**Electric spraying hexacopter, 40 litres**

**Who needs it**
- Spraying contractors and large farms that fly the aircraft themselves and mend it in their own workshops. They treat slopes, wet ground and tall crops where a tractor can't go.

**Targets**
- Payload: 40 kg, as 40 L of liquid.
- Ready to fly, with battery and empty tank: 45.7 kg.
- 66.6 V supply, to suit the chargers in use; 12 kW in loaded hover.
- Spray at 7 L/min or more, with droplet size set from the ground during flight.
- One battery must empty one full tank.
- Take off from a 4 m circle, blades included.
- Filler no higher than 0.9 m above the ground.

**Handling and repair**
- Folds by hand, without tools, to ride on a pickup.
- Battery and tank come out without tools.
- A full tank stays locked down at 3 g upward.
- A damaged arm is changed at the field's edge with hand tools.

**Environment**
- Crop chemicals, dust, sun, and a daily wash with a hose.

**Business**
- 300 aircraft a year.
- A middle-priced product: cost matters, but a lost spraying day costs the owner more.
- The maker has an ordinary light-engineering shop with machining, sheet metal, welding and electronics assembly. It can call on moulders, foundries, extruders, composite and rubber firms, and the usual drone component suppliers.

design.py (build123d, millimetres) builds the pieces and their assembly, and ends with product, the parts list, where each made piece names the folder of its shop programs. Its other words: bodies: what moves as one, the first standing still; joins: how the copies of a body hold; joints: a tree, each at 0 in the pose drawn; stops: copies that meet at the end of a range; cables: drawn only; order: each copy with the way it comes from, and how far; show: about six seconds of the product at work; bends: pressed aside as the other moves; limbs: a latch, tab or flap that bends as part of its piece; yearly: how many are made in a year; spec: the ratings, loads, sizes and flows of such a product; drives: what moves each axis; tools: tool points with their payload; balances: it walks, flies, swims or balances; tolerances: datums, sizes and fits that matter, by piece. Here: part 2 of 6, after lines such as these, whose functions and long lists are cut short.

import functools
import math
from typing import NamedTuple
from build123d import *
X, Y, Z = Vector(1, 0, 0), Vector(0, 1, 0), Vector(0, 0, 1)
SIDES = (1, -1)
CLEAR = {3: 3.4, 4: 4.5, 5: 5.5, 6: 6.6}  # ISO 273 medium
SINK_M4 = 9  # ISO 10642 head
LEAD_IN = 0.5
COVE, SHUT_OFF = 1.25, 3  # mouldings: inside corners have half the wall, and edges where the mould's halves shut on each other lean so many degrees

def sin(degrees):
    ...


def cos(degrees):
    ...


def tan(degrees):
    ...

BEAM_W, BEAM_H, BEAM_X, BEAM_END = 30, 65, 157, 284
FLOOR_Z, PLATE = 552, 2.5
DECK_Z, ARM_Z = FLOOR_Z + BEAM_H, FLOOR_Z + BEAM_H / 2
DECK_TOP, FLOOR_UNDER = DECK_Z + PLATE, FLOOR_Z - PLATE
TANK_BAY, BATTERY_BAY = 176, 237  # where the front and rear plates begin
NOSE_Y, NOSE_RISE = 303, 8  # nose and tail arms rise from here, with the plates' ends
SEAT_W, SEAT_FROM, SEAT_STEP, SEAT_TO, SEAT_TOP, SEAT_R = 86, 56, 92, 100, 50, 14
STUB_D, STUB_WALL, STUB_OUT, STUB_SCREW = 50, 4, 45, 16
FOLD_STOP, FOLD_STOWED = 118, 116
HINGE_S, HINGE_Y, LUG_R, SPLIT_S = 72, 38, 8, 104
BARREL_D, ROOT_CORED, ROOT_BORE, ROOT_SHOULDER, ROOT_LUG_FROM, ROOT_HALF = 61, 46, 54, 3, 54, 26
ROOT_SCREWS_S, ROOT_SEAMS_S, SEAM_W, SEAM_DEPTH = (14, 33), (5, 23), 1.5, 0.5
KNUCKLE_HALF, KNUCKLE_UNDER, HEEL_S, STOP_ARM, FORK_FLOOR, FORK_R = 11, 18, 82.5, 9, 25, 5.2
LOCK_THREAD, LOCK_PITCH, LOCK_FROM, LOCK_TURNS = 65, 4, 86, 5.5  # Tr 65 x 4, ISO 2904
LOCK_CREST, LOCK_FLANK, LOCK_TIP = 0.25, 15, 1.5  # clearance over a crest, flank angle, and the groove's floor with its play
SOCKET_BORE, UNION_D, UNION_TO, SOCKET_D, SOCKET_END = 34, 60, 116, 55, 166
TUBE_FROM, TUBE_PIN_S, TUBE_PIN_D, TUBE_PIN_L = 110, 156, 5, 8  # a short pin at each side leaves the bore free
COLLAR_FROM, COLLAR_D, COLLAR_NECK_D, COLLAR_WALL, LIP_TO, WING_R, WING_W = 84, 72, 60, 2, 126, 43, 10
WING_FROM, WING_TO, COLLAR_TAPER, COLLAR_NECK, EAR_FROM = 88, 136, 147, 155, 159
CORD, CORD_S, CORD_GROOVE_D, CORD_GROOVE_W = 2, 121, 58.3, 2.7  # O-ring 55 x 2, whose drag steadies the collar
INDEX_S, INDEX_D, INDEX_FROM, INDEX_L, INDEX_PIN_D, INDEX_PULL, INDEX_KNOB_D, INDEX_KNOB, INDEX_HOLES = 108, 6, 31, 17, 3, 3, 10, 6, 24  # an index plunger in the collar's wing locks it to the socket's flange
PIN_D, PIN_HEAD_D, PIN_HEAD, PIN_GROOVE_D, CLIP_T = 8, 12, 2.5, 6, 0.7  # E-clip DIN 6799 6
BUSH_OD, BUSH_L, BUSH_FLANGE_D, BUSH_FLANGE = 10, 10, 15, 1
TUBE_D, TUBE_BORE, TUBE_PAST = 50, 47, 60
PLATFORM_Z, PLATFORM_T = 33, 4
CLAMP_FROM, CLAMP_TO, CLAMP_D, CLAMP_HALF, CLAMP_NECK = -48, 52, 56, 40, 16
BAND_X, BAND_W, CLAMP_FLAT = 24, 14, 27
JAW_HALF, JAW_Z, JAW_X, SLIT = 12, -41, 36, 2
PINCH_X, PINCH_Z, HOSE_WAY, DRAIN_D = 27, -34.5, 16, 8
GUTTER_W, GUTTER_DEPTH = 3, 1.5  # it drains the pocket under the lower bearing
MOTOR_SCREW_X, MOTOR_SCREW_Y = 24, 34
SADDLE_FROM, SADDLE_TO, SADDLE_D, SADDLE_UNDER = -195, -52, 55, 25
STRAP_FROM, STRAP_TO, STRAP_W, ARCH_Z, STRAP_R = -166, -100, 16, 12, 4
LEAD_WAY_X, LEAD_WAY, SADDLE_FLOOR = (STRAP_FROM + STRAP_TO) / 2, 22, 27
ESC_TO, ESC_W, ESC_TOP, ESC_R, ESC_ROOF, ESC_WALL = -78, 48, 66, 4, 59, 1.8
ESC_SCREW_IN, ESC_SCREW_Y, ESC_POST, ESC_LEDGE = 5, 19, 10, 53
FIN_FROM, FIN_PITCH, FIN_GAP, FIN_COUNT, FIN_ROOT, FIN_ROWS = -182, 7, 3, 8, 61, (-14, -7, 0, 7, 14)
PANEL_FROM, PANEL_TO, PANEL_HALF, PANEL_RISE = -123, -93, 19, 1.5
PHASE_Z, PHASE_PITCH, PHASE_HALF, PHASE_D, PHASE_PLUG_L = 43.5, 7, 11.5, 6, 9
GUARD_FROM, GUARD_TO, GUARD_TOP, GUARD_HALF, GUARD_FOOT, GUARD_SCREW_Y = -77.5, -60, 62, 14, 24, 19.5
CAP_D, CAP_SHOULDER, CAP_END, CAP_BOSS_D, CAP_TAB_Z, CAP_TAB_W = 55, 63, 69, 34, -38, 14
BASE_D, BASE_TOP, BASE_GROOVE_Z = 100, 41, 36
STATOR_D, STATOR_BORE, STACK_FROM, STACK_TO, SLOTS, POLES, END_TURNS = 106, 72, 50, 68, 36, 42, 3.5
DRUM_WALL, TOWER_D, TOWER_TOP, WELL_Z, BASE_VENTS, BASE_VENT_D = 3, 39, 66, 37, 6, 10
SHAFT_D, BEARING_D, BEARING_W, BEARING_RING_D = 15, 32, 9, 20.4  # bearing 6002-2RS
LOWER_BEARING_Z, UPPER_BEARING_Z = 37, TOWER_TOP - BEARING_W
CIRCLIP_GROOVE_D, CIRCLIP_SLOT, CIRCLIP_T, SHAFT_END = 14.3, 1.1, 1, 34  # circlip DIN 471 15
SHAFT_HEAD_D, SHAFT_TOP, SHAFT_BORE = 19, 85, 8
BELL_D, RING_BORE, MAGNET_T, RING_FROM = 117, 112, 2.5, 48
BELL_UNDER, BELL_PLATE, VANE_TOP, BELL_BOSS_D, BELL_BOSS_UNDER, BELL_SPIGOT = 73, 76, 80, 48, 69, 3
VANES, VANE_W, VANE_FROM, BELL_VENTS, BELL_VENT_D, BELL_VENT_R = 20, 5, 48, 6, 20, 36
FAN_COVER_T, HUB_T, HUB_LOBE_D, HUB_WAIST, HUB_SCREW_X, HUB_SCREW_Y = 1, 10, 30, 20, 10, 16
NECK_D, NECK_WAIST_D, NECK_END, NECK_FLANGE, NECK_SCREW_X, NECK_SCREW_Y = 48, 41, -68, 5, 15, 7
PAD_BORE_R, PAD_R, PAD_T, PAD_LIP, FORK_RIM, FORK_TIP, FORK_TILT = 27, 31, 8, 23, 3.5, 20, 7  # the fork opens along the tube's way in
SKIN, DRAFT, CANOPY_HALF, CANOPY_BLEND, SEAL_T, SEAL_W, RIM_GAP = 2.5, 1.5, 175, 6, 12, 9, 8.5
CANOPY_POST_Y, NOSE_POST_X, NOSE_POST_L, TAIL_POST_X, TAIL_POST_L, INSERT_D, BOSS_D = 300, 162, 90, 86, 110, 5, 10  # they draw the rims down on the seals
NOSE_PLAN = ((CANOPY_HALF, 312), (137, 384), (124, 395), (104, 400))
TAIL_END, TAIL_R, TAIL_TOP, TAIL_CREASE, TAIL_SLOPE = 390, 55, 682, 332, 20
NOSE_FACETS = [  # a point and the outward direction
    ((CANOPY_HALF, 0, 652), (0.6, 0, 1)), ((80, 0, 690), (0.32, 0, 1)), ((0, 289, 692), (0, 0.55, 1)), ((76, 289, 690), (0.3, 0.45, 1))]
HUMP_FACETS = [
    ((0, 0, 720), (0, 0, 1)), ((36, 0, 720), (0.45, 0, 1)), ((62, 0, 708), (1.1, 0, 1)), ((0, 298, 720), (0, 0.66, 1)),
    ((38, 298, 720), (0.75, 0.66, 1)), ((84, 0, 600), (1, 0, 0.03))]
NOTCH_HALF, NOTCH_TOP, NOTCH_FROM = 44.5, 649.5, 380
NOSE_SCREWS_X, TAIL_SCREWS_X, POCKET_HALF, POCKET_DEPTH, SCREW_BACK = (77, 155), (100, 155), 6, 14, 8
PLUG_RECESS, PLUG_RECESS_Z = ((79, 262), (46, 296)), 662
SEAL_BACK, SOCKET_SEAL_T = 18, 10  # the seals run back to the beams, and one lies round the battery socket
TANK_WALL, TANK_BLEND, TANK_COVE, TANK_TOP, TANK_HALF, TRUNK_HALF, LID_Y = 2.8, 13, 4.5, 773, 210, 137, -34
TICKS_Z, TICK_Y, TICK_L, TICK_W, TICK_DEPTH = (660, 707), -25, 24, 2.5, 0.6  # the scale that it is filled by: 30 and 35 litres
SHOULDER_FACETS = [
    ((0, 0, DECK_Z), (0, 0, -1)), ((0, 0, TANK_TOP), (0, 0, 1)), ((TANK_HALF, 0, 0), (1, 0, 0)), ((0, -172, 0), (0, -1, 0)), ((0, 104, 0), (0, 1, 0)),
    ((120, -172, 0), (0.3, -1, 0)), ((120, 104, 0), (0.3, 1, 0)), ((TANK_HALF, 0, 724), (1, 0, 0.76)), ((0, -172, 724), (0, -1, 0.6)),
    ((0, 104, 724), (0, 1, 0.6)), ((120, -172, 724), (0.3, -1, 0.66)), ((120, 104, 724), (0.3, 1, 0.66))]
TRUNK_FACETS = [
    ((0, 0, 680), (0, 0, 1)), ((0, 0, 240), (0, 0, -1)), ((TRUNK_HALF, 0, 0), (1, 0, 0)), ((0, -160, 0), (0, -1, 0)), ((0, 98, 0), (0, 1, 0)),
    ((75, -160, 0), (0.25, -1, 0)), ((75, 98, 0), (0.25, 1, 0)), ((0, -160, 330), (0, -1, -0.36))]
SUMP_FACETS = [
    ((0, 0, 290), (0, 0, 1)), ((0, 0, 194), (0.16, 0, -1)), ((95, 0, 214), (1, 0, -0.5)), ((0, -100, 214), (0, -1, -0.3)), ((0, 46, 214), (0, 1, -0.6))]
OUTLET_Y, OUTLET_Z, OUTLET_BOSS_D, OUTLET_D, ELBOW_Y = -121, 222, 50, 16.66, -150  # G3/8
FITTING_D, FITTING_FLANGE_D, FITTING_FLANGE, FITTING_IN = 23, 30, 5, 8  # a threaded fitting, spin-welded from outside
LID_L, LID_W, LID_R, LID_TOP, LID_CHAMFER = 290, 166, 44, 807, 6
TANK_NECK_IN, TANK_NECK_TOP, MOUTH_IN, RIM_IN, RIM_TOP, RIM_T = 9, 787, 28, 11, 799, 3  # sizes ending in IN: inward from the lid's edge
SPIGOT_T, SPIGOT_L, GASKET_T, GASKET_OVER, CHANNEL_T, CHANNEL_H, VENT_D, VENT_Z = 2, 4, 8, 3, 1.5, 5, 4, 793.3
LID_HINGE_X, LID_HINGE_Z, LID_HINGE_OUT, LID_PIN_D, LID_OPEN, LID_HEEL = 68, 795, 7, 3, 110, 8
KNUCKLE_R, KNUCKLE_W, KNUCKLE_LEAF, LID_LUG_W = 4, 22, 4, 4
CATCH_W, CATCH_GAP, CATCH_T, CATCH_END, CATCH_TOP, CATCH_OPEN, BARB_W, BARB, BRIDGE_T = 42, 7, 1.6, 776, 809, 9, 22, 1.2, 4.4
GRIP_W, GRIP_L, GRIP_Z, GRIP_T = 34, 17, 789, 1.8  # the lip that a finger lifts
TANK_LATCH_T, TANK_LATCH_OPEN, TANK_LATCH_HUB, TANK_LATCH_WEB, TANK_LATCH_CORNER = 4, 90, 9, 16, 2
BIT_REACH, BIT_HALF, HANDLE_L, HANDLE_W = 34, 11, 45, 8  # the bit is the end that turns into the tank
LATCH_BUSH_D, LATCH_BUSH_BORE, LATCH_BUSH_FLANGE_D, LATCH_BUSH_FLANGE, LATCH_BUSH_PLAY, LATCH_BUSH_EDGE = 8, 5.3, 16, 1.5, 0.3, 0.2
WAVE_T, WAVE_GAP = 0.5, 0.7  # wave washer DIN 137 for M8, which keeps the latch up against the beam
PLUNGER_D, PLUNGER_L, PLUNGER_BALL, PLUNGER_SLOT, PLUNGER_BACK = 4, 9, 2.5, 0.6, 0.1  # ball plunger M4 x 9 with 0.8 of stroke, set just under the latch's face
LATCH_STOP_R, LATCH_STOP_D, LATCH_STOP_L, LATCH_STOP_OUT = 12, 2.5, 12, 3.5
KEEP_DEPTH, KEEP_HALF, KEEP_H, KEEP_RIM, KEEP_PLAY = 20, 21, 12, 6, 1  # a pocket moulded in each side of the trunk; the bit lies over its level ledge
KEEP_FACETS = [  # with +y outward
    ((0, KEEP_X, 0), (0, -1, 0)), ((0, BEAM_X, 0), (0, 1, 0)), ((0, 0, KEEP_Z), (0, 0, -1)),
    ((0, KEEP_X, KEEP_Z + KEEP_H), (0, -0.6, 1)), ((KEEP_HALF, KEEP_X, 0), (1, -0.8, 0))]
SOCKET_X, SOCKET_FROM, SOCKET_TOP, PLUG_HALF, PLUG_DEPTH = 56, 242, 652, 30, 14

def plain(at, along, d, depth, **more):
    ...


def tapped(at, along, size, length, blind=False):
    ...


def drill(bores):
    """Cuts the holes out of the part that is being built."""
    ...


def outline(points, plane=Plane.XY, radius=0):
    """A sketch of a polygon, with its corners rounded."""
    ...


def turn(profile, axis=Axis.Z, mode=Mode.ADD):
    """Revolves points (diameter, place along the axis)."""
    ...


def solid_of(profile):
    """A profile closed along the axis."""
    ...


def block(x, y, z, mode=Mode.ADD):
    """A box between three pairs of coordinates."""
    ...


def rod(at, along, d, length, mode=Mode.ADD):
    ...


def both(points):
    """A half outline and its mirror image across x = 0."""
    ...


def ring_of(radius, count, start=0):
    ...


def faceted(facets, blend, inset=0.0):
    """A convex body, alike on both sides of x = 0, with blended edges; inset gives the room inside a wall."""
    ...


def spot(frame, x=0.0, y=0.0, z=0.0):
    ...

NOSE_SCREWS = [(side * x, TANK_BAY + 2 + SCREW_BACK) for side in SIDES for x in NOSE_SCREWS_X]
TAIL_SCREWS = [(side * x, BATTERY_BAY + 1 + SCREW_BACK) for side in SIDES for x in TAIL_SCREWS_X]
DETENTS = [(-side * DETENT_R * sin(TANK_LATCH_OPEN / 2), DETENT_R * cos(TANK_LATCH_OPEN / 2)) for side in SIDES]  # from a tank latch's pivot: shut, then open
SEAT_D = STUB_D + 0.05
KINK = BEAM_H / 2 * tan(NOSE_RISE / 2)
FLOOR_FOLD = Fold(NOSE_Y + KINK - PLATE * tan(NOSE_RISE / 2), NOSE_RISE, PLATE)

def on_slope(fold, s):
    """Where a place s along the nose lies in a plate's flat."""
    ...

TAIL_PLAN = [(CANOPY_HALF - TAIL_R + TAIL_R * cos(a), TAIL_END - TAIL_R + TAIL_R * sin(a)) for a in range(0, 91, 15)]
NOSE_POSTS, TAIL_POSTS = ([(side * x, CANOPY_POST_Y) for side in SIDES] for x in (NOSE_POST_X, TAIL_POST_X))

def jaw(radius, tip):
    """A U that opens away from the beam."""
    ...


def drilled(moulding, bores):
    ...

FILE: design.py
def pad_flat():
    """A liner whose lips close behind the tube, which crosses it at a slant."""
    with BuildSketch() as flat:
        add(jaw(PAD_R - 0.05, FORK_TIP))
        Circle(PAD_BORE_R, mode=Mode.SUBTRACT)
        Rectangle(2 * PAD_R, 2 * PAD_LIP, align=(Align.MIN, Align.CENTER), mode=Mode.SUBTRACT)
        chamfer([v for v in flat.vertices().group_by(Axis.X)[-1] if abs(v.Y) < PAD_BORE_R], 3)
    return flat.sketch


def make_cradle_pad():
    with BuildPart() as part:
        extrude(pad_flat(), PAD_T, dir=Z)
    return part.part


# ---------------------------------------------------------------- Canopies
def upright(a, b):
    """The drafted facet that stands on the line from a to b."""
    out = Vector(b[1] - a[1], a[0] - b[0]).normalized()
    return (*a, FLOOR_Z + RIM_GAP), (out.X, out.Y, tan(DRAFT))


def tapering(points, z, height, taper, radius=0):
    with BuildPart() as part:
        face = outline(points, Plane.XY.offset(z), radius).face()
        extrude(face if face.normal_at().Z * height > 0 else -face, abs(height), taper=taper)
    return part.part


def pockets(screws, grow):
    """Wells for the screws, open toward the bay; grow gives the outside of their walls."""
    half = POCKET_HALF + grow
    return [tapering([(x - half, y - 30), (x + half, y - 30), (x + half, y - SCREW_BACK + POCKET_DEPTH + grow), (x - half, y - SCREW_BACK + POCKET_DEPTH + grow)],
                     DECK_TOP + PLATE - 4 * grow, 110, -1, COVE + 0.25 + grow) for x, y in screws]


def bosses(posts, length):
    """They hang from the roof; an insert in each takes a post's stud."""
    with BuildPart() as part:
        with BuildSketch(Plane.XY.offset(FLOOR_Z + length)):
            with Locations(posts):
                Circle(BOSS_D / 2)
        extrude(amount=30, taper=-1)
        with BuildSketch(Plane.XY.offset(FLOOR_Z + length)):
            with Locations(posts):
                Circle(INSERT_D / 2)
        extrude(amount=30, taper=0.5, mode=Mode.SUBTRACT)
    return part.part


def fitted_out(body, hollows, posts, post_length, inset):
    """A canopy's body with its hollows, and inside with its bosses. Walls meet in a cove, and are rounded one wall more on their other side."""
    with BuildPart() as part:
        add(body)
        for hollow in hollows:
            before, floor = part.part, hollow.bounding_box().min.Z
            level = Plane.XY.offset(floor + COVE + 0.25)
            walls = hollow if inset else hollow.split(level, Keep.TOP)
            add(walls, mode=Mode.SUBTRACT)
            fillet([e for e in new_edges(before, walls, combined=part.part) if e.bounding_box().max.Z > level.origin.Z + 1], COVE + SKIN - inset)
            if not inset:
                add(hollow.fillet(COVE, hollow.edges().group_by(Axis.Z)[0]).split(level, Keep.BOTTOM), mode=Mode.SUBTRACT)
        if inset:
            before, hung = part.part, bosses(posts, post_length)
            add(hung, mode=Mode.SUBTRACT)
            fillet([e for e in new_edges(before, hung, combined=part.part) if all(math.dist(tuple(e @ 0.5)[:2], post) > BOSS_D / 2 for post in posts)], COVE)
    return part.part


def under_rim():
    """All that lies below a canopy's rim: the deck behind, the seal ahead, and the arm seat."""
    seal = lambda y: FLOOR_Z + RIM_GAP + (y - NOSE_Y - KINK) * tan(NOSE_RISE)
    with BuildPart() as part:
        extrude(outline([(100, 400), (100, DECK_TOP), (BEAM_END + 1, DECK_TOP), (BEAM_END + 4, seal(BEAM_END + 4)), (500, seal(500)), (500, 400)], Plane.YZ), 300, both=True)
        with BuildSketch(Plane.XZ.offset(-NOTCH_FROM)) as notch:
            add(outline(both([(NOTCH_HALF + 5, FLOOR_Z), (NOTCH_HALF, NOTCH_TOP)])))
            fillet(notch.vertices().group_by(Axis.Y)[-1], SEAT_R)
        extrude(amount=60, dir=Y)
    return part.part


@functools.cache
def nose_body(inset):
    back = upright((0, TANK_BAY + 2), (CANOPY_HALF, TANK_BAY + 2))
    plan = [(CANOPY_HALF, TANK_BAY), *NOSE_PLAN, (0, NOSE_PLAN[-1][1])]
    walls, foot = [upright(a, b) for a, b in zip(plan, plan[1:])], ((0, 0, 520), (0, 0, -1))
    with BuildPart() as part:
        add(faceted([back, foot, *walls, *NOSE_FACETS], CANOPY_BLEND, inset))
        add(faceted([back, foot, walls[-1], *HUMP_FACETS], CANOPY_BLEND, inset))
    return fitted_out(part.part, pockets(NOSE_SCREWS, inset), NOSE_POSTS, NOSE_POST_L, inset)


@functools.cache
def tail_body(inset):
    low, grow = 520, (FLOOR_Z + RIM_GAP - 520) * tan(DRAFT) - inset
    with BuildPart() as part:
        with BuildSketch(Plane.XY.offset(low)) as plan:
            add(outline(both([(CANOPY_HALF + grow, BATTERY_BAY - grow), (CANOPY_HALF + grow, TAIL_END + grow)])))
            fillet(plan.vertices().group_by(Axis.Y)[-1], TAIL_R + grow)
        extrude(amount=TAIL_TOP - inset - low, taper=DRAFT)
        split(bisect_by=Plane((0, TAIL_CREASE, TAIL_TOP), z_dir=(0, sin(TAIL_SLOPE), cos(TAIL_SLOPE))).offset(-inset), keep=Keep.BOTTOM)
        corners = [e for e in part.edges() if e.bounding_box().max.Y < BATTERY_BAY + 20 and e.center().Z > low + 1]
        fillet([e for e in part.edges() if e in corners or e.bounding_box().min.Z > NOTCH_TOP], CANOPY_BLEND - inset)
    recess = tapering(plug_plan(inset, BATTERY_BAY - 20), PLUG_RECESS_Z - inset, 40, -3, COVE + 0.25 + inset)
    return fitted_out(part.part, [recess, *pockets(TAIL_SCREWS, inset)], TAIL_POSTS, TAIL_POST_L, inset)


def plug_plan(grow, front):
    """The outline of the tail canopy's recess, grown or shrunk, from y = front."""
    (wide, side), (narrow, end) = PLUG_RECESS
    return both([(wide + grow, front), (wide + grow, side + grow / 2), (narrow + grow / 2, end + grow)])


def plug_opening():
    """The battery socket stands in this opening of the tail canopy's recess."""
    return tapering(plug_plan(-SKIN - 0.5, BATTERY_BAY - 20), PLUG_RECESS_Z, DECK_Z - PLUG_RECESS_Z, -3)


def socket_seal_flat():
    with BuildSketch() as flat:
        add(outline(plug_plan(5, SOCKET_FROM)))
        add(outline(plug_plan(-SKIN - 0.5, BATTERY_BAY)), mode=Mode.SUBTRACT)
    return flat.sketch


def make_socket_seal():
    """Between the socket's flange and the floor of the canopy's recess, so that water runs off ahead, into the battery well."""
    with BuildPart() as part:
        extrude(socket_seal_flat(), SOCKET_SEAL_T, dir=Z)
    return part.part


def canopy(body, screws, *openings):
    with BuildPart() as part:
        add(body(0))
        add([body(SKIN), under_rim(), *openings], mode=Mode.SUBTRACT)
        drill(plain((x, y, DECK_TOP), Z, CLEAR[3], PLATE) for x, y in screws)
    return part.part


def make_nose_canopy():
    return canopy(nose_body, NOSE_SCREWS)


def make_tail_canopy():
    return canopy(tail_body, TAIL_SCREWS, plug_opening())


def seal_flat(plan):
    """A strip along half of a floor's sloping edge, as it lies on the slope."""
    edge = [(x, y - on_slope(FLOOR_FOLD, 0)) for x, y in both([(CANOPY_HALF, 200), *plan])]
    with BuildSketch() as inside:
        add(outline(edge))
        offset(amount=-SEAL_W, kind=Kind.INTERSECTION)
    with BuildSketch() as flat:
        add(outline(edge))
        add(inside.sketch, mode=Mode.SUBTRACT)
        with Locations((SEAT_W / 2 + 0.2, -SEAL_BACK)):
            Rectangle(200, 200, align=Align.MIN, mode=Mode.INTERSECT)
    return flat.sketch


def make_nose_seal():
    with BuildPart() as part:
        extrude(seal_flat(NOSE_PLAN), SEAL_T, dir=Z)
    return part.part


def make_tail_seal():
    with BuildPart() as part:
        extrude(seal_flat(TAIL_PLAN), SEAL_T, dir=Z)
    return part.part


# ---------------------------------------------------------------- Tank and lid
def lid_plan(inward, z):
    with BuildSketch(Plane((0, LID_Y, z))) as plan:
        RectangleRounded(LID_L - 2 * inward, LID_W - 2 * inward, LID_R - inward)
    return plan.sketch


@functools.cache
def tank_body(inset):
    with BuildPart() as neck:
        extrude(lid_plan(TANK_NECK_IN + inset, TANK_TOP - 30), TANK_NECK_TOP - inset - TANK_TOP + 30)
        fillet(neck.edges().group_by(Axis.Z)[-1], 5 - inset)
    with BuildPart() as boss:
        with BuildSketch(Plane.XZ.offset(-OUTLET_Y - inset)):
            with Locations((0, OUTLET_Z + 30)):
                SlotCenterToCenter(60, OUTLET_BOSS_D - 2 * inset, rotation=90)
        extrude(amount=70, dir=Y)
        fillet(boss.edges().group_by(Axis.Y)[0], 9 - inset)
    with BuildPart() as part:
        add(faceted(TRUNK_FACETS, TANK_BLEND, inset))
        for body in (faceted(SUMP_FACETS, TANK_BLEND, inset), boss.part, faceted(SHOULDER_FACETS, TANK_BLEND, inset), neck.part):
            before = part.part
            add(body)
            fillet(new_edges(before, body, combined=part.part), TANK_COVE + inset)
        for side in SIDES:
            before, keep = part.part, Pos(0, LID_Y) * Rot(0, 0, -90 * side) * faceted(KEEP_FACETS, TANK_COVE, -inset)
            add(keep, mode=Mode.SUBTRACT)
            fillet(new_edges(before, keep, combined=part.part), KEEP_RIM - inset)
    return part.part


TANK_BORES, TANK_MOUTH_IN = [plain((0, OUTLET_Y, OUTLET_Z), Y, FITTING_D, 2 * TANK_WALL)], MOUTH_IN - SPIGOT_T - 0.2


def tank_outside():
    """With the ticks of its scale sunk in both sides of the shoulder."""
    with BuildPart() as part:
        add(tank_body(0))
        for side in SIDES:
            with BuildSketch(Plane((side * TANK_HALF, TICK_Y, 0), x_dir=Y * side, z_dir=X * side)):
                with Locations([(0, z) for z in TICKS_Z]):
                    Rectangle(TICK_L, TICK_W)
            extrude(amount=-TICK_DEPTH, taper=20, mode=Mode.SUBTRACT)
    return part.part


def make_tank():
    with BuildPart() as part:
        add(tank_outside())
        add(tank_body(TANK_WALL), mode=Mode.SUBTRACT)
        extrude(lid_plan(TANK_MOUTH_IN, TANK_NECK_TOP), -2 * TANK_WALL, mode=Mode.SUBTRACT)
        drill(TANK_BORES)
    return part.part


TANK_LATCH_BORES = [plain(Z * TANK_LATCH_T, -Z, LATCH_BUSH_D + LATCH_BUSH_PLAY, TANK_LATCH_T), tapped((*DETENTS[0], TANK_LATCH_T), -Z, PLUNGER_D, TANK_LATCH_T)]


def tank_latch_flat():
    """The two edges beside the hub meet the stop pin, one shut and the other open."""
    edge, stop = BEAM_W / 2, LATCH_STOP_D / 2
    with BuildSketch() as flat:
        add(outline([(-stop, -edge), (-stop, stop), (edge, stop), (edge, HANDLE_L), (edge - HANDLE_W, HANDLE_L), (edge - HANDLE_W, TANK_LATCH_WEB),
                     (-edge, TANK_LATCH_WEB), (-BIT_REACH, BIT_HALF), (-BIT_REACH, -BIT_HALF)]))
        Circle(TANK_LATCH_HUB)
        fillet(flat.vertices(), TANK_LATCH_CORNER)
    return flat.sketch


def make_tank_latch():
    """Shut, its handle lies flush under the beam; open, it stands out where the pilot sees it. The right one is the left one turned over."""
    with BuildPart() as part:
        extrude(tank_latch_flat(), TANK_LATCH_T, dir=Z)
        drill(TANK_LATCH_BORES)
    return part.part

LATCH_BUSH_L = TANK_LATCH_T + WAVE_GAP
LATCH_BUSH_END = LATCH_BUSH_L + LATCH_BUSH_FLANGE
LATCH_BUSH_OUTSIDE = [(LATCH_BUSH_D - 2 * LATCH_BUSH_EDGE, 0), (LATCH_BUSH_D, LATCH_BUSH_EDGE), (LATCH_BUSH_D, LATCH_BUSH_L), (LATCH_BUSH_FLANGE_D, LATCH_BUSH_L), (LATCH_BUSH_FLANGE_D, LATCH_BUSH_END)]


def make_latch_bush():
    """Its screw clamps it to the beam at z = 0, and the latch turns on it."""
    with BuildPart() as part:
        turn([(LATCH_BUSH_BORE, 0), *LATCH_BUSH_OUTSIDE, (LATCH_BUSH_BORE, LATCH_BUSH_END)])
    return part.part


LID_HINGE_Y, LID_FRONT, FRAME_TOP = LID_Y + LID_W / 2 + LID_HINGE_OUT, LID_Y - LID_W / 2, TANK_NECK_TOP + RIM_T
LID_UNDER, LID_PIN_L = FRAME_TOP + 1, KNUCKLE_W + 2 * LID_LUG_W
FRAME_BORES = [plain((side * (LID_HINGE_X + KNUCKLE_W / 2), LID_HINGE_Y, LID_HINGE_Z), -X * side, LID_PIN_D - 0.1, KNUCKLE_W) for side in SIDES]
VENT_BORES = [plain((side * (LID_L / 2 - RIM_IN), LID_Y, VENT_Z), -X * side, VENT_D, RIM_T + 1) for side in SIDES]
LID_BORES = [plain((side * (LID_HINGE_X + LID_PIN_L / 2 + 1), LID_HINGE_Y, LID_HINGE_Z), -X * side, LID_PIN_D + 0.2, LID_PIN_L + 2) for side in SIDES]


def span(x, y):
    return [(x[0], y[0]), (x[1], y[0]), (x[1], y[1]), (x[0], y[1])]


def knuckle(x, width, foot, parting):
    """A hinge lug, round about the pin, with its cheeks drafted from the parting."""
    with BuildSketch(Plane.YZ.offset(x)) as side:
        with Locations((LID_HINGE_Y, LID_HINGE_Z)):
            Circle(KNUCKLE_R)
        add(outline(foot))
    with BuildPart() as lug:
        extrude(side.sketch, width / 2, both=True)
        for way in SIDES:
            for up in SIDES:
                split(bisect_by=Plane((x + way * width / 2, 0, parting), z_dir=(way, 0, up * tan(1))), keep=Keep.BOTTOM)
    return lug.part


def frame_moulding():
    """A flange that is welded on the tank's neck, with the rim that the gasket seals on, the hinge lugs and the catch's lip."""
    with BuildPart() as part:
        extrude(lid_plan(3, TANK_NECK_TOP), RIM_T, taper=1)
        extrude(lid_plan(RIM_IN, FRAME_TOP), RIM_TOP - FRAME_TOP, taper=1)
        extrude(lid_plan(RIM_IN + RIM_T, FRAME_TOP), RIM_TOP - FRAME_TOP, taper=-1, mode=Mode.SUBTRACT)
        extrude(lid_plan(MOUTH_IN - SPIGOT_T, TANK_NECK_TOP), -SPIGOT_L, taper=1)
        for depth in (RIM_T, -SPIGOT_L):
            extrude(lid_plan(MOUTH_IN, TANK_NECK_TOP), depth, taper=-1, mode=Mode.SUBTRACT)
        lip = CATCH_Y + 0.4
        extrude(outline([(lip, TANK_NECK_TOP), (LID_FRONT + 5, TANK_NECK_TOP), (LID_FRONT + 5, FRAME_TOP), (lip + 1.5, FRAME_TOP), (lip, TANK_NECK_TOP + 1)], Plane.YZ), BARB_W / 2, both=True)
        back, ahead = LID_HINGE_Y + KNUCKLE_R, LID_HINGE_Y - KNUCKLE_R
        foot = [(back + 0.2, TANK_NECK_TOP), (back, LID_HINGE_Z), (ahead, LID_HINGE_Z), (ahead - 0.2, TANK_NECK_TOP)]
        for side in SIDES:
            add([knuckle(side * LID_HINGE_X + x * (KNUCKLE_W - KNUCKLE_LEAF) / 2, KNUCKLE_LEAF, foot, TANK_NECK_TOP) for x in (-1, 0, 1)])
            ledge = (side * LID_HINGE_X - LID_PIN_L / 2, side * LID_HINGE_X + LID_PIN_L / 2)  # the lid's heels land on it
            add(tapering(span(ledge, (ahead - 8, LID_HINGE_Y + LID_HEEL)), TANK_NECK_TOP, RIM_T, 1))
    return part.part


def make_lid_frame():
    return drilled(frame_moulding(), FRAME_BORES + VENT_BORES)


GASKET_IN = (RIM_IN - GASKET_OVER, RIM_IN + RIM_T + GASKET_OVER)


def lid_body(inset):
    with BuildPart() as part:
        extrude(lid_plan(inset, LID_UNDER), LID_TOP - inset - LID_UNDER, taper=2)
        chamfer(part.edges().group_by(Axis.Z)[-1], LID_CHAMFER - 0.6 * inset)
        for edge, way in zip(GASKET_IN, (-1, 1)) if inset else ():  # two ribs grip the gasket
            outer, inner = sorted((edge - way * 0.2, edge + way * (CHANNEL_T - 0.2)))
            rib = extrude(lid_plan(outer, LID_TOP - inset), -CHANNEL_H, taper=1, mode=Mode.PRIVATE)
            add(rib - extrude(lid_plan(inner, LID_TOP - inset), -CHANNEL_H, taper=-1, mode=Mode.PRIVATE), mode=Mode.SUBTRACT)
    return part.part


CATCH_Y, CATCH_ROOT = LID_FRONT - CATCH_GAP, LID_TOP - LID_CHAMFER - SKIN
LID_LUGS_X = [side * LID_HINGE_X + x * ((KNUCKLE_W + LID_LUG_W) / 2 + 0.3) for side in SIDES for x in SIDES]
BRIDGE_ARCH = [(CATCH_Y, CATCH_END), (CATCH_Y + 0.2, CATCH_ROOT), (LID_FRONT - 0.2, CATCH_ROOT), (LID_FRONT, LID_UNDER)]
BARB_EDGE = [(CATCH_Y, CATCH_END), (CATCH_Y + BARB + 0.4, TANK_NECK_TOP - 1), (CATCH_Y + BARB + 0.4, TANK_NECK_TOP)]
GRIP_EDGE = [(CATCH_Y - CATCH_T, CATCH_END), (CATCH_Y - CATCH_T - 0.2, GRIP_Z), (CATCH_Y - CATCH_T - GRIP_L, GRIP_Z)]


def across_catch(profile, half, z):
    """A profile (y, z), extruded between two sides that lean inward as they rise; they are 2 x half apart at the height z."""
    with BuildPart() as part:
        extrude(outline(profile, Plane.YZ), CATCH_W, both=True)
        for side in SIDES:
            split(bisect_by=Plane((side * half, 0, z), z_dir=(side, 0, tan(SHUT_OFF))), keep=Keep.BOTTOM)
    return part.part


def bridges(profile):
    """Across the catch, with a window above the barb."""
    with BuildPart() as part:
        add(across_catch(profile, CATCH_W / 2 - 0.2, CATCH_END))
        window = both([(BARB_W / 2, TANK_NECK_TOP), (BARB_W / 2 + (CATCH_TOP - TANK_NECK_TOP) * tan(SHUT_OFF), CATCH_TOP)])
        extrude(outline(window, Plane.XZ), LID_W, both=True, mode=Mode.SUBTRACT)
    return part.part


def grip(profile):
    return across_catch(profile, GRIP_W / 2, GRIP_Z)


def lid_moulding():
    """The catch hangs from two bridges; the mould reaches its barb between them."""
    ahead, lean = LID_HINGE_Y - LID_HINGE_OUT - 1.5, LID_OPEN - math.degrees(math.asin((LID_HINGE_Z - FRAME_TOP) / LID_HEEL))
    heel = (LID_HINGE_Y + LID_HEEL * cos(lean), LID_HINGE_Z + LID_HEEL * sin(lean))
    foot = [(ahead, LID_UNDER), (LID_HINGE_Y, LID_UNDER), (LID_HINGE_Y + KNUCKLE_R - 0.1, LID_HINGE_Z), heel, (ahead, LID_HINGE_Z + KNUCKLE_R)]
    inner, top = CATCH_Y - CATCH_T / 2, CATCH_ROOT + BRIDGE_T
    with BuildPart() as part:
        add([lid_body(0), *(knuckle(x, LID_LUG_W, foot, LID_HINGE_Z) for x in LID_LUGS_X)])
        add(tapering(span((-CATCH_W / 2, CATCH_W / 2), (CATCH_Y - CATCH_T, CATCH_Y)), CATCH_END, CATCH_TOP - CATCH_END, 0.6))
        add(bridges([*BRIDGE_ARCH, (LID_FRONT + 2, LID_UNDER), (LID_FRONT + 3.5, top), (inner, top), (inner, CATCH_END)]))
        extrude(outline([*BARB_EDGE, (inner, TANK_NECK_TOP), (inner, CATCH_END)], Plane.YZ), BARB_W / 2, both=True)
        add(grip([*GRIP_EDGE, (GRIP_EDGE[-1][0] + 0.5, GRIP_Z + GRIP_T), (inner, GRIP_Z + GRIP_T), (inner, CATCH_END)]))
        add(lid_body(SKIN), mode=Mode.SUBTRACT)
    return part.part


def make_lid():
    return drilled(lid_moulding(), LID_BORES)


def gasket_flat():
    with BuildSketch() as flat:
        add(lid_plan(GASKET_IN[0], 0))
        add(lid_plan(GASKET_IN[1], 0), mode=Mode.SUBTRACT)
    return flat.sketch


def make_lid_gasket():
    with BuildPart() as part:
        extrude(gasket_flat(), GASKET_T)
    return part.part


# ---------------------------------------------------------------- Fold joint
LUG_REACH, LUG_TOP = 2 * math.hypot(HINGE_Y + LUG_R, ROOT_HALF) + 1, HINGE_Y + LUG_R
FORK_HALF, SLOT_HALF = KNUCKLE_HALF + BUSH_FLANGE + 0.1, KNUCKLE_HALF + 0.2
FORK_BACK, STOP_Y, _ = spot(Pos(HINGE_S, HINGE_Y) * Rot(0, 0, FOLD_STOP), STOP_ARM, LUG_R)  # the edge that the socket's heel lands on, folded


def lug_section(d, bore, half):
    """Extruded section of a fold half (y, z): the barrel with a rib for its lugs."""
    with BuildSketch() as section:
        Circle(d / 2)
        Rectangle(LUG_TOP, 2 * half, align=(Align.MIN, Align.CENTER))
        Circle(bore / 2, mode=Mode.SUBTRACT)
    return section.sketch


def root_section():
    with BuildSketch() as section:
        add(lug_section(LOCK_THREAD + 1, ROOT_CORED, ROOT_HALF))
        with Locations((STOP_Y, 0)):
            Rectangle(LUG_R, 2 * KNUCKLE_HALF + 1.2, align=(Align.MIN, Align.CENTER), mode=Mode.SUBTRACT)
    return section.sketch


def socket_section():
    return lug_section(BARREL_D, SOCKET_BORE, KNUCKLE_HALF)


def round_off(centre, toward):
    """Mills one corner of a lug to a quarter circle."""
    with BuildSketch() as waste:
        with Locations(Vector(centre) + Vector(toward) * LUG_R):
            Rectangle(2 * LUG_R, 2 * LUG_R)
        with Locations(centre):
            Circle(LUG_R, mode=Mode.SUBTRACT)
    extrude(waste.sketch, BARREL_D, both=True, mode=Mode.SUBTRACT)


LUG_END, LOCK_BORE = HINGE_S + LUG_R, LOCK_THREAD - LOCK_PITCH
ROOT_GROOVE = (LOCK_BORE - 2 * LOCK_CREST, LOCK_THREAD + 2, LOCK_FROM - LOCK_PITCH)  # diameters of floor and mouth, and where it begins
LOCK_PLAY = LOCK_TIP + (LOCK_PITCH / 2 + 2 * LOCK_CREST) * tan(LOCK_FLANK) - LOCK_PITCH / 2  # on each flank; drawn tight, it is all on one
COLLAR_GROOVE = (LOCK_THREAD + 2 * LOCK_CREST, LOCK_BORE - 2, LOCK_FROM - 1.5 * LOCK_PITCH + round(LOCK_PLAY, 2))


def lock_thread(floor, mouth, start):
    """Cuts the trapezoidal groove, turn by turn, until it is past the split."""
    flare, axis = abs(mouth - floor) / 2 * tan(LOCK_FLANK), Plane.YZ.offset(start).location
    half = [(LOCK_TIP / 2, floor / 2), (LOCK_TIP / 2 + flare, mouth / 2)]
    section = outline([(r, s) for s, r in both(half)], Plane.XZ)
    groove = sweep(section, Edge.make_helix(LOCK_PITCH, LOCK_PITCH, floor / 2), is_frenet=True, mode=Mode.PRIVATE)
    for k in range(math.ceil((SPLIT_S - start) / LOCK_PITCH + 0.5)):
        add(axis * Pos(0, 0, k * LOCK_PITCH) * groove, mode=Mode.SUBTRACT)


ROOT_BARREL = [(BARREL_D - 2, 0), (BARREL_D, 1), (BARREL_D, ROOT_LUG_FROM - 3), (BARREL_D + 6, ROOT_LUG_FROM), (LUG_REACH, ROOT_LUG_FROM)]
ROOT_THREAD = [(LUG_REACH, LUG_END), (UNION_D, LUG_END), (UNION_D, LOCK_FROM), (LOCK_THREAD, LOCK_FROM), (LOCK_THREAD, SPLIT_S - 1.5), (UNION_D, SPLIT_S)]
ROOT_SEAT = [(SEAT_D + 2 * LEAD_IN, 0), (SEAT_D, LEAD_IN), (SEAT_D, STUB_OUT + 1), (ROOT_CORED, STUB_OUT + 1)]
ROOT_ROOM = [(ROOT_CORED, STUB_OUT + 1 + ROOT_SHOULDER), (ROOT_BORE, STUB_OUT + 1 + ROOT_SHOULDER), (ROOT_BORE, SPLIT_S)]
ROOT_BORES = [plain((s, 0, side * BARREL_D / 2), -Z * side, CLEAR[4], 8, sink=SINK_M4) for s in ROOT_SCREWS_S for side in SIDES]
ROOT_EYE = plain((HINGE_S, HINGE_Y, ROOT_HALF), -Z, PIN_D, 2 * ROOT_HALF, reamed=True)


def make_fold_root():
    """The fixed half: a sleeve on the stub, a fork for the pin, and the collar's thread, slotted for the socket's knuckle."""
    with BuildPart() as part:
        extrude(Plane.YZ * root_section(), SPLIT_S)
        turn(solid_of(ROOT_BARREL + ROOT_THREAD), Axis.X, Mode.INTERSECT)
        turn(solid_of(ROOT_SEAT + ROOT_ROOM), Axis.X, Mode.SUBTRACT)
        for s in ROOT_SEAMS_S:
            turn(span((BARREL_D - 2 * SEAM_DEPTH, BARREL_D + 1), (s, s + SEAM_W)), Axis.X, Mode.SUBTRACT)
        lock_thread(*ROOT_GROOVE)
        round_off((HINGE_S, HINGE_Y), (1, 1))
        with BuildSketch(Plane.YZ.offset(FORK_BACK)):
            Rectangle(HINGE_Y, 2 * SLOT_HALF, align=(Align.MIN, Align.CENTER))
            with Locations((FORK_FLOOR + 20, 0)):
                RectangleRounded(40, 2 * FORK_HALF, FORK_R)
        extrude(amount=SPLIT_S, mode=Mode.SUBTRACT)
        drill([*ROOT_BORES, ROOT_EYE])
    return part.part


SOCKET_FROM_S = HINGE_S - LUG_R
SOCKET_OUTSIDE = [(LUG_REACH, HEEL_S), (UNION_D, HEEL_S), (UNION_D, UNION_TO), (SOCKET_D, UNION_TO), (SOCKET_D, SOCKET_END - 2), (SOCKET_D - 1.5, SOCKET_END)]
TUBE_SEAT = [(SOCKET_BORE, TUBE_FROM), (TUBE_D + 0.1, TUBE_FROM), (TUBE_D + 0.1, SOCKET_END - LEAD_IN), (TUBE_D + 0.1 + 2 * LEAD_IN, SOCKET_END)]
SOCKET_EYE = plain((HINGE_S, HINGE_Y, KNUCKLE_HALF), -Z, BUSH_OD, 2 * KNUCKLE_HALF, reamed=True)
SOCKET_PIN = plain((TUBE_PIN_S, SOCKET_D / 2, 0), -Y, TUBE_PIN_D, SOCKET_D)
INDEX_BORES = [plain((INDEX_S, y, z), -Vector(0, y, z).normalized(), INDEX_PIN_D + 0.3, 4) for y, z in ring_of(UNION_D / 2 + 1, INDEX_HOLES)]  # 3 deep in the flange


def make_fold_socket():
    """The moving half: it takes the tube, has the flange that the collar draws on to the root, and reaches back to the pin with a knuckle."""
    with BuildPart() as part:
        extrude(Plane.YZ.offset(SOCKET_FROM_S) * socket_section(), SOCKET_END - SOCKET_FROM_S)
        turn(solid_of([(LUG_REACH, SOCKET_FROM_S), *SOCKET_OUTSIDE]), Axis.X, Mode.INTERSECT)
        turn(solid_of(TUBE_SEAT), Axis.X, Mode.SUBTRACT)
        for side in SIDES:
            block((0, SPLIT_S), (0, BARREL_D), (side * KNUCKLE_HALF, side * BARREL_D), Mode.SUBTRACT)
            round_off((HINGE_S, HINGE_Y), (-1, side))
        for end, under in ((SPLIT_S, KNUCKLE_UNDER), (HINGE_S, HINGE_Y - LUG_R)):
            block((0, end), (-BARREL_D, under), (-BARREL_D, BARREL_D), Mode.SUBTRACT)
        round_off((LUG_END, KNUCKLE_UNDER + LUG_R), (-1, -1))  # the leads bend round it
        drill([SOCKET_EYE, SOCKET_PIN, *INDEX_BORES])
    return part.part


def winged(d):
    """The collar's section (y, z): a ring with two wings for the hand."""
    with BuildSketch() as section:
        Circle(d / 2)
        RectangleRounded(2 * WING_R, WING_W, 2.5)
        fillet([v for v in section.vertices() if abs(math.hypot(v.X, v.Y) - d / 2) < 0.01 and abs(v.Y) > 1], 3.2)
    return section.sketch


WING_REACH = 2 * WING_R + 2
COLLAR_OUTSIDE = [
    (COLLAR_D - 2, COLLAR_FROM), (COLLAR_D, COLLAR_FROM + 1), (COLLAR_D, WING_FROM), (WING_REACH, WING_FROM), (WING_REACH, WING_TO), (COLLAR_D, WING_TO),
    (COLLAR_D, COLLAR_TAPER), (COLLAR_NECK_D, COLLAR_NECK), (COLLAR_NECK_D, EAR_FROM), (WING_REACH, EAR_FROM), (WING_REACH, SOCKET_END)]
LIP_D, CORD_FROM, CORD_TO = SOCKET_D + 0.5, CORD_S - CORD_GROOVE_W / 2, CORD_S + CORD_GROOVE_W / 2
COLLAR_BORE = [(LOCK_THREAD + 1, COLLAR_FROM), (LOCK_BORE, COLLAR_FROM + 1.5), (LOCK_BORE, UNION_TO), (LIP_D, UNION_TO)]
COLLAR_ROOMS = [(LOCK_THREAD + 1, SPLIT_S, UNION_TO), (CORD_GROOVE_D, CORD_FROM, CORD_TO), (COLLAR_D - 2 * COLLAR_WALL, LIP_TO, COLLAR_TAPER)]  # diameter, from, to


def make_lock_collar():
    """Its thread goes on the root, and its lip bears on the socket's flange."""
    with BuildPart() as part:
        extrude(Plane.YZ.offset(COLLAR_FROM) * winged(COLLAR_D), EAR_FROM - COLLAR_FROM)
        extrude(Plane.YZ.offset(EAR_FROM) * winged(COLLAR_NECK_D), SOCKET_END - EAR_FROM)
        turn(solid_of(COLLAR_OUTSIDE), Axis.X, Mode.INTERSECT)
        turn(solid_of([*COLLAR_BORE, (LIP_D, SOCKET_END)]), Axis.X, Mode.SUBTRACT)
        for d, start, end in COLLAR_ROOMS:
            rod(X * start, X, d, end - start, Mode.SUBTRACT)
        lock_thread(*COLLAR_GROOVE)
        drill([tapped((INDEX_S, WING_R, 0), -Y, INDEX_D, WING_R - LOCK_THREAD / 2)])
    return part.part


PIN_GROOVE_Z, PIN_SHANK_D = -ROOT_HALF - 0.5, PIN_D - 0.03
PIN_PROFILE = [
    (PIN_SHANK_D - 1, PIN_GROOVE_Z - 3), (PIN_SHANK_D, PIN_GROOVE_Z - 2.5), (PIN_SHANK_D, PIN_GROOVE_Z - CLIP_T - 0.05), (PIN_GROOVE_D, PIN_GROOVE_Z - CLIP_T - 0.05),
    (PIN_GROOVE_D, PIN_GROOVE_Z), (PIN_SHANK_D, PIN_GROOVE_Z), (PIN_SHANK_D, ROOT_HALF - 2), (PIN_D - 0.6, ROOT_HALF - 2), (PIN_D - 0.6, ROOT_HALF),
    (PIN_HEAD_D, ROOT_HALF), (PIN_HEAD_D, ROOT_HALF + PIN_HEAD)]


def make_hinge_pin():
    with BuildPart() as part:
        turn(solid_of(PIN_PROFILE))
    return part.part


# ---------------------------------------------------------------- Pod
def clamp_section():
    with BuildSketch() as section:
        Circle(CLAMP_D / 2)
        add(outline(both([(JAW_HALF, JAW_Z), (JAW_HALF, 0), (CLAMP_NECK, 0), (CLAMP_NECK, PLATFORM_Z - PLATFORM_T), (CLAMP_HALF, PLATFORM_Z - PLATFORM_T), (CLAMP_HALF, PLATFORM_Z)])))
        fillet([v for v in section.vertices() if abs(v.X) < CLAMP_HALF - 1], 1.5)
        Circle(TUBE_D / 2 + 0.05, mode=Mode.SUBTRACT)
    return section.sketch


MOTOR_SCREWS = [(x * MOTOR_SCREW_X, y * MOTOR_SCREW_Y) for x in SIDES for y in SIDES]
NECK_SCREWS = [(side * NECK_SCREW_X, side * NECK_SCREW_Y) for side in SIDES]
CLAMP_FLATS = [(CLAMP_FROM - 1, -BAND_X - BAND_W / 2), (BAND_W / 2 - BAND_X, BAND_X - BAND_W / 2), (BAND_X + BAND_W / 2, CLAMP_TO + 1)]
PINCH_BORES = [plain((side * PINCH_X, -JAW_HALF, PINCH_Z), Y, CLEAR[5], JAW_HALF) for side in SIDES]
KEY_BORE = tapped((0, -JAW_HALF, PINCH_Z), Y, 5, JAW_HALF / 2)  # the middle screw's tip clocks the atomiser
WELL_R = (STATOR_BORE - 2 * DRUM_WALL + TOWER_D) / 4
DRAINS = [plain((x, y, PLATFORM_Z), -Z, DRAIN_D, PLATFORM_T) for x, y in ring_of(WELL_R, BASE_VENTS) if abs(y) > CLAMP_NECK]  # under the motor's vents
MOTOR_BORES = [plain((x, y, PLATFORM_Z), -Z, CLEAR[4], PLATFORM_T) for x, y in MOTOR_SCREWS]
JAW_BORES = [
    plain((0, 0, JAW_Z), Z, HOSE_WAY, 20), KEY_BORE, *PINCH_BORES, *(tapped((side * PINCH_X, JAW_HALF, PINCH_Z), -Y, 5, JAW_HALF) for side in SIDES),
    *(tapped((x, y, JAW_Z), Z, 4, 9.5, blind=True) for x, y in NECK_SCREWS)]


def make_pod_clamp():
    """A slit clamp round the tube's end: the motor stands on it and the atomiser hangs from its jaws."""
    with BuildPart() as part:
        extrude(Plane.YZ.offset(CLAMP_FROM) * clamp_section(), CLAMP_TO - CLAMP_FROM)
        with BuildSketch(Plane.XY.offset(PLATFORM_Z - PLATFORM_T)):
            Rectangle(200, 200)
            Circle(BASE_D / 2, mode=Mode.SUBTRACT)
        extrude(amount=PLATFORM_T, mode=Mode.SUBTRACT)
        block((CLAMP_FROM, CLAMP_TO), (-SLIT / 2, SLIT / 2), (JAW_Z, 0), Mode.SUBTRACT)
        for side in SIDES:
            block((side * JAW_X, side * 60), (-20, 20), (JAW_Z, -CLAMP_D / 2), Mode.SUBTRACT)
            for span in CLAMP_FLATS:  # two bands stand proud between these flats
                block(span, (side * CLAMP_FLAT, side * CLAMP_D), (-15, 15), Mode.SUBTRACT)
        with BuildSketch(Plane.XY.offset(PLATFORM_Z)):
            SlotCenterPoint((0, 0), tuple(DRAINS[0].at)[:2], GUTTER_W)
        extrude(amount=-GUTTER_DEPTH, mode=Mode.SUBTRACT)
        drill(MOTOR_BORES + DRAINS + JAW_BORES)
    return part.part


SADDLE_CORED = TUBE_D - 2
SADDLE_BORE = [(TUBE_D + 0.2 + 2 * LEAD_IN, SADDLE_FROM), (TUBE_D + 0.2, SADDLE_FROM + LEAD_IN), (TUBE_D + 0.2, SADDLE_TO)]  # bored, for a glue line of 0.1


def saddle_section():
    with BuildSketch() as section:
        Circle(SADDLE_D / 2)
        add(outline(both([(ESC_W / 2, 0), (ESC_W / 2, PLATFORM_Z)])))
        Circle(SADDLE_CORED / 2, mode=Mode.SUBTRACT)
    return section.sketch


ESC_SCREWS = [(x, side * ESC_SCREW_Y) for x in (SADDLE_FROM + ESC_SCREW_IN, ESC_TO - ESC_SCREW_IN) for side in SIDES]
GUARD_SCREWS = [((GUARD_FROM + GUARD_TO) / 2, side * GUARD_SCREW_Y) for side in SIDES]
SADDLE_BORES = [*(tapped((x, y, PLATFORM_Z), -Z, 3, PLATFORM_Z - SADDLE_UNDER) for x, y in ESC_SCREWS + GUARD_SCREWS), plain((LEAD_WAY_X, 0, PLATFORM_Z), -Z, LEAD_WAY, 14)]


SADDLE_CUTS = [(SADDLE_FROM - 20, STRAP_FROM, SADDLE_UNDER), (STRAP_FROM + STRAP_W, STRAP_TO - STRAP_W, ARCH_Z), (STRAP_TO, SADDLE_TO + 20, SADDLE_UNDER)]
ESC_MIDDLE, ESC_L = (SADDLE_FROM + ESC_TO) / 2, ESC_TO - SADDLE_FROM


def esc_room(z):
    """The room for the controller, between the four posts of its cover."""
    with BuildSketch(Plane((ESC_MIDDLE, 0, z))) as room:
        RectangleRounded(ESC_L - 2 * ESC_POST, ESC_W - 2 * ESC_WALL, 5.5)
        RectangleRounded(ESC_L - 2 * ESC_WALL, ESC_W - 2 * ESC_POST - 2, 5.5)
    return room.sketch


def make_saddle():
    """The controller's floor, on two straps round the tube."""
    with BuildPart() as part:
        extrude(Plane.YZ.offset(SADDLE_FROM) * saddle_section(), SADDLE_TO - SADDLE_FROM)
        turn(solid_of(SADDLE_BORE), Axis.X, Mode.SUBTRACT)
        for a, b, top in SADDLE_CUTS:
            extrude(outline([(a, -SADDLE_D), (b, -SADDLE_D), (b, top), (a, top)], Plane.XZ, STRAP_R), SADDLE_D, both=True, mode=Mode.SUBTRACT)
        extrude(esc_room(SADDLE_FLOOR), PLATFORM_Z - SADDLE_FLOOR, mode=Mode.SUBTRACT)
        drill(SADDLE_BORES)
    return part.part


COVER_BORES = [plain((x, y, ESC_LEDGE), -Z, CLEAR[3], ESC_LEDGE - PLATFORM_Z) for x, y in ESC_SCREWS]


def make_controller_cover():
    """The controller's case and heat sink: a field of pin fins behind a raised panel."""
    with BuildPart() as part:
        with BuildSketch(Plane((ESC_MIDDLE, 0, PLATFORM_Z))):
            RectangleRounded(ESC_L, ESC_W, ESC_R)
        extrude(amount=ESC_TOP - PLATFORM_Z)
        with BuildSketch(Plane(((PANEL_FROM + PANEL_TO) / 2, 0, ESC_TOP))):
            RectangleRounded(PANEL_TO - PANEL_FROM, 2 * PANEL_HALF, 2)
        extrude(amount=PANEL_RISE)
        extrude(esc_room(PLATFORM_Z), ESC_ROOF - PLATFORM_Z, mode=Mode.SUBTRACT)
        with BuildSketch(Plane(((PANEL_FROM + PANEL_TO) / 2, 0, ESC_ROOF))):
            RectangleRounded(PANEL_TO - PANEL_FROM, 2 * PANEL_HALF, 5.5)
        extrude(amount=ESC_TOP - ESC_ROOF - 1, mode=Mode.SUBTRACT)
        block((ESC_TO - ESC_POST, ESC_TO), (-PHASE_HALF, PHASE_HALF), (PLATFORM_Z, PHASE_Z + 4), Mode.SUBTRACT)  # for the phase leads
        with BuildSketch(Plane.XY.offset(FIN_ROOT)):
            last = FIN_FROM + (FIN_COUNT - 1) * FIN_PITCH
            with Locations([(FIN_FROM + k * FIN_PITCH, 0) for k in range(FIN_COUNT)]):
                Rectangle(FIN_GAP, 2 * ESC_W)
            with Locations([((FIN_FROM + last) / 2, y) for y in FIN_ROWS]):
                Rectangle(last - FIN_FROM, FIN_GAP)
        extrude(amount=10, mode=Mode.SUBTRACT)
        with BuildSketch(Plane.XY.offset(ESC_LEDGE)):  # the screws' heads lie in the corners
            with Locations([(x + math.copysign(6, x - ESC_MIDDLE), y + math.copysign(6, y)) for x, y in ESC_SCREWS]):
                RectangleRounded(19, 19, 3.5)
        extrude(amount=20, mode=Mode.SUBTRACT)
        drill(COVER_BORES)
    return part.part


def guard_length():
    return tapering(span((GUARD_FROM, GUARD_TO), (-30, 30)), PLATFORM_Z, 30, SHUT_OFF)


def guard_tunnel():
    with BuildPart() as room:
        extrude(outline(both([(GUARD_HALF - 2, PLATFORM_Z), (GUARD_HALF - 3, GUARD_TOP - SKIN)]), Plane.YZ.offset(GUARD_FROM)), GUARD_TO - GUARD_FROM, dir=X)
        add(guard_length(), mode=Mode.INTERSECT)
    return room.part


def make_lead_guard():
    """A hood over the phase leads, between controller and motor."""
    with BuildPart() as part:
        half = [(GUARD_FOOT, PLATFORM_Z), (GUARD_FOOT - 0.1, PLATFORM_Z + PLATE), (GUARD_HALF + 0.5, PLATFORM_Z + PLATE), (GUARD_HALF - 0.5, GUARD_TOP - 1.5), (GUARD_HALF - 2, GUARD_TOP)]
        extrude(outline(both(half), Plane.YZ.offset(GUARD_FROM)), GUARD_TO - GUARD_FROM, dir=X)
        add(guard_length(), mode=Mode.INTERSECT)
        add(guard_tunnel(), mode=Mode.SUBTRACT)
        drill(plain((x, y, PLATFORM_Z), Z, CLEAR[3], PLATE) for x, y in GUARD_SCREWS)
    return part.part


LAMP_D, CAP_STRETCH = CAP_BOSS_D - 4.6, 0.975  # the cap is moulded undersize on tube and lamp
CAP_INSIDE = [
    (TUBE_D + 0.2, CLAMP_TO), (CAP_STRETCH * TUBE_D + 0.15, CLAMP_TO + 1), (CAP_STRETCH * TUBE_D, TUBE_PAST), (TUBE_D - 3, CAP_SHOULDER - 2),
    (CAP_STRETCH * LAMP_D + 0.15, CAP_SHOULDER - 1), (CAP_STRETCH * LAMP_D, CAP_END - 2.2)]


def make_end_cap():
    """A soft smoked lens that holds the lamp; it is stretched over the tube's end, and pulled off by its tab."""
    with BuildPart() as part:
        turn(solid_of([(CAP_D, CLAMP_TO), (CAP_D - 0.4, CAP_SHOULDER - 2), (CAP_D - 4, CAP_SHOULDER + 0.3), (CAP_BOSS_D, CAP_SHOULDER + 1.3), (CAP_BOSS_D - 1, CAP_END - 1), (CAP_BOSS_D - 3, CAP_END)]), Axis.X)
        with BuildSketch(Plane.YZ.offset(CLAMP_TO)):
            with Locations((0, CAP_TAB_Z + CAP_TAB_W)):
                SlotOverall(2 * CAP_TAB_W, CAP_TAB_W, rotation=90)
        extrude(amount=4, taper=2)
        turn(solid_of(CAP_INSIDE), Axis.X, Mode.SUBTRACT)
    return part.part


# ---------------------------------------------------------------- Motor and propeller
BASE_OUTSIDE = [
    (BASE_D - 1, PLATFORM_Z), (BASE_D, PLATFORM_Z + 0.5), (BASE_D, BASE_GROOVE_Z), (BASE_D - 3, BASE_GROOVE_Z), (BASE_D - 3, BASE_GROOVE_Z + 2), (BASE_D, BASE_GROOVE_Z + 2),
    (BASE_D, BASE_TOP), (STATOR_BORE + 3, BASE_TOP), (STATOR_BORE + 3, STACK_FROM), (STATOR_BORE - 0.05, STACK_FROM), (STATOR_BORE - 0.05, TOWER_TOP - 1), (STATOR_BORE - 2, TOWER_TOP)]
BEARING_SEAT_D = BEARING_D - 0.02  # N7
LOWER_SEAT = [(BEARING_D + 1, PLATFORM_Z), (BEARING_SEAT_D, PLATFORM_Z + LEAD_IN), (BEARING_SEAT_D, LOWER_BEARING_Z + BEARING_W), (BEARING_D - 4, LOWER_BEARING_Z + BEARING_W)]
UPPER_SEAT = [(BEARING_D - 4, UPPER_BEARING_Z), (BEARING_SEAT_D, UPPER_BEARING_Z), (BEARING_SEAT_D, TOWER_TOP - LEAD_IN), (BEARING_D + 1, TOWER_TOP)]
BASE_BORES = [*(tapped((x, y, BASE_TOP), -Z, 4, BASE_TOP - PLATFORM_Z) for x, y in MOTOR_SCREWS),
              *(plain((x, y, WELL_Z), -Z, BASE_VENT_D, WELL_Z - PLATFORM_Z) for x, y in ring_of(WELL_R, BASE_VENTS))]


def make_motor_base():
    """A flange, the drum that the stator is bonded on, and the tower with both bearings."""
    with BuildPart() as part:
        turn(BASE_OUTSIDE + (LOWER_SEAT + UPPER_SEAT)[::-1])
        with BuildSketch(Plane.XY.offset(WELL_Z)):
            Circle(STATOR_BORE / 2 - DRUM_WALL)
            Circle(TOWER_D / 2, mode=Mode.SUBTRACT)
        extrude(amount=TOWER_TOP - WELL_Z, mode=Mode.SUBTRACT)
        drill(BASE_BORES)
    return part.part


HUB_SCREWS = [(x * HUB_SCREW_X, y * HUB_SCREW_Y) for x in SIDES for y in SIDES]

BELL_BORES = [plain((0, 0, VANE_TOP), -Z, SHAFT_D - 0.04, VANE_TOP - TOWER_TOP), *(tapped((x, y, VANE_TOP), -Z, 4, VANE_TOP - BELL_BOSS_UNDER) for x, y in HUB_SCREWS),
              *(plain((x, y, BELL_PLATE), -Z, BELL_VENT_D, BELL_PLATE - BELL_UNDER) for x, y in ring_of(BELL_VENT_R, BELL_VENTS))]


SPIGOT_D, SPIGOT_END = RING_BORE - 0.05, BELL_UNDER - BELL_SPIGOT
BELL_UNDERSIDE = [(BEARING_RING_D - 0.4, TOWER_TOP), (BEARING_RING_D - 0.4, BELL_BOSS_UNDER), (BELL_BOSS_D, BELL_BOSS_UNDER), (BELL_BOSS_D, SPIGOT_END),
                  (SPIGOT_D - 2 * LEAD_IN, SPIGOT_END), (SPIGOT_D, SPIGOT_END + LEAD_IN), (SPIGOT_D, BELL_UNDER)]


def make_bell():
    """The rotor's cap: a spigot for the magnet ring below, and above it vanes that draw air through the windings."""
    with BuildPart() as part:
        turn(solid_of([*BELL_UNDERSIDE, (BELL_D, BELL_UNDER), (BELL_D, BELL_PLATE), (BELL_BOSS_D, BELL_PLATE), (BELL_BOSS_D, VANE_TOP)]))
        with BuildSketch(Plane.XY.offset(SPIGOT_END)):
            Circle(SPIGOT_D / 2 - 2.5)
            Circle(BELL_BOSS_D / 2, mode=Mode.SUBTRACT)
        extrude(amount=BELL_SPIGOT, mode=Mode.SUBTRACT)
        with BuildSketch(Plane.XY.offset(BELL_PLATE)):
            with PolarLocations(VANE_FROM + 10, VANES):
                SlotOverall(20, VANE_W)
            Circle(BELL_D / 2, mode=Mode.INTERSECT)
        extrude(amount=VANE_TOP - BELL_PLATE)
        drill(BELL_BORES)
    return part.part


GROOVE_TOP = LOWER_BEARING_Z
SHAFT_PROFILE = [
    (SHAFT_D - 1, SHAFT_END), (SHAFT_D, SHAFT_END + LEAD_IN), (SHAFT_D, GROOVE_TOP - CIRCLIP_SLOT), (CIRCLIP_GROOVE_D, GROOVE_TOP - CIRCLIP_SLOT), (CIRCLIP_GROOVE_D, GROOVE_TOP),
    (SHAFT_D, GROOVE_TOP), (SHAFT_D, VANE_TOP - 2), (SHAFT_D - 0.6, VANE_TOP - 2), (SHAFT_D - 0.6, VANE_TOP), (SHAFT_HEAD_D - 0.1, VANE_TOP), (SHAFT_HEAD_D - 0.1, SHAFT_TOP)]


def make_motor_shaft():
    """Its head carries the thrust and is the blade hub's pilot. It is hollowed from below and shut on top, so that no water runs through it."""
    with BuildPart() as part:
        turn(solid_of(SHAFT_PROFILE))
        drill([plain(Z * SHAFT_END, Z, SHAFT_BORE, VANE_TOP - SHAFT_END, blind=True)])
    return part.part
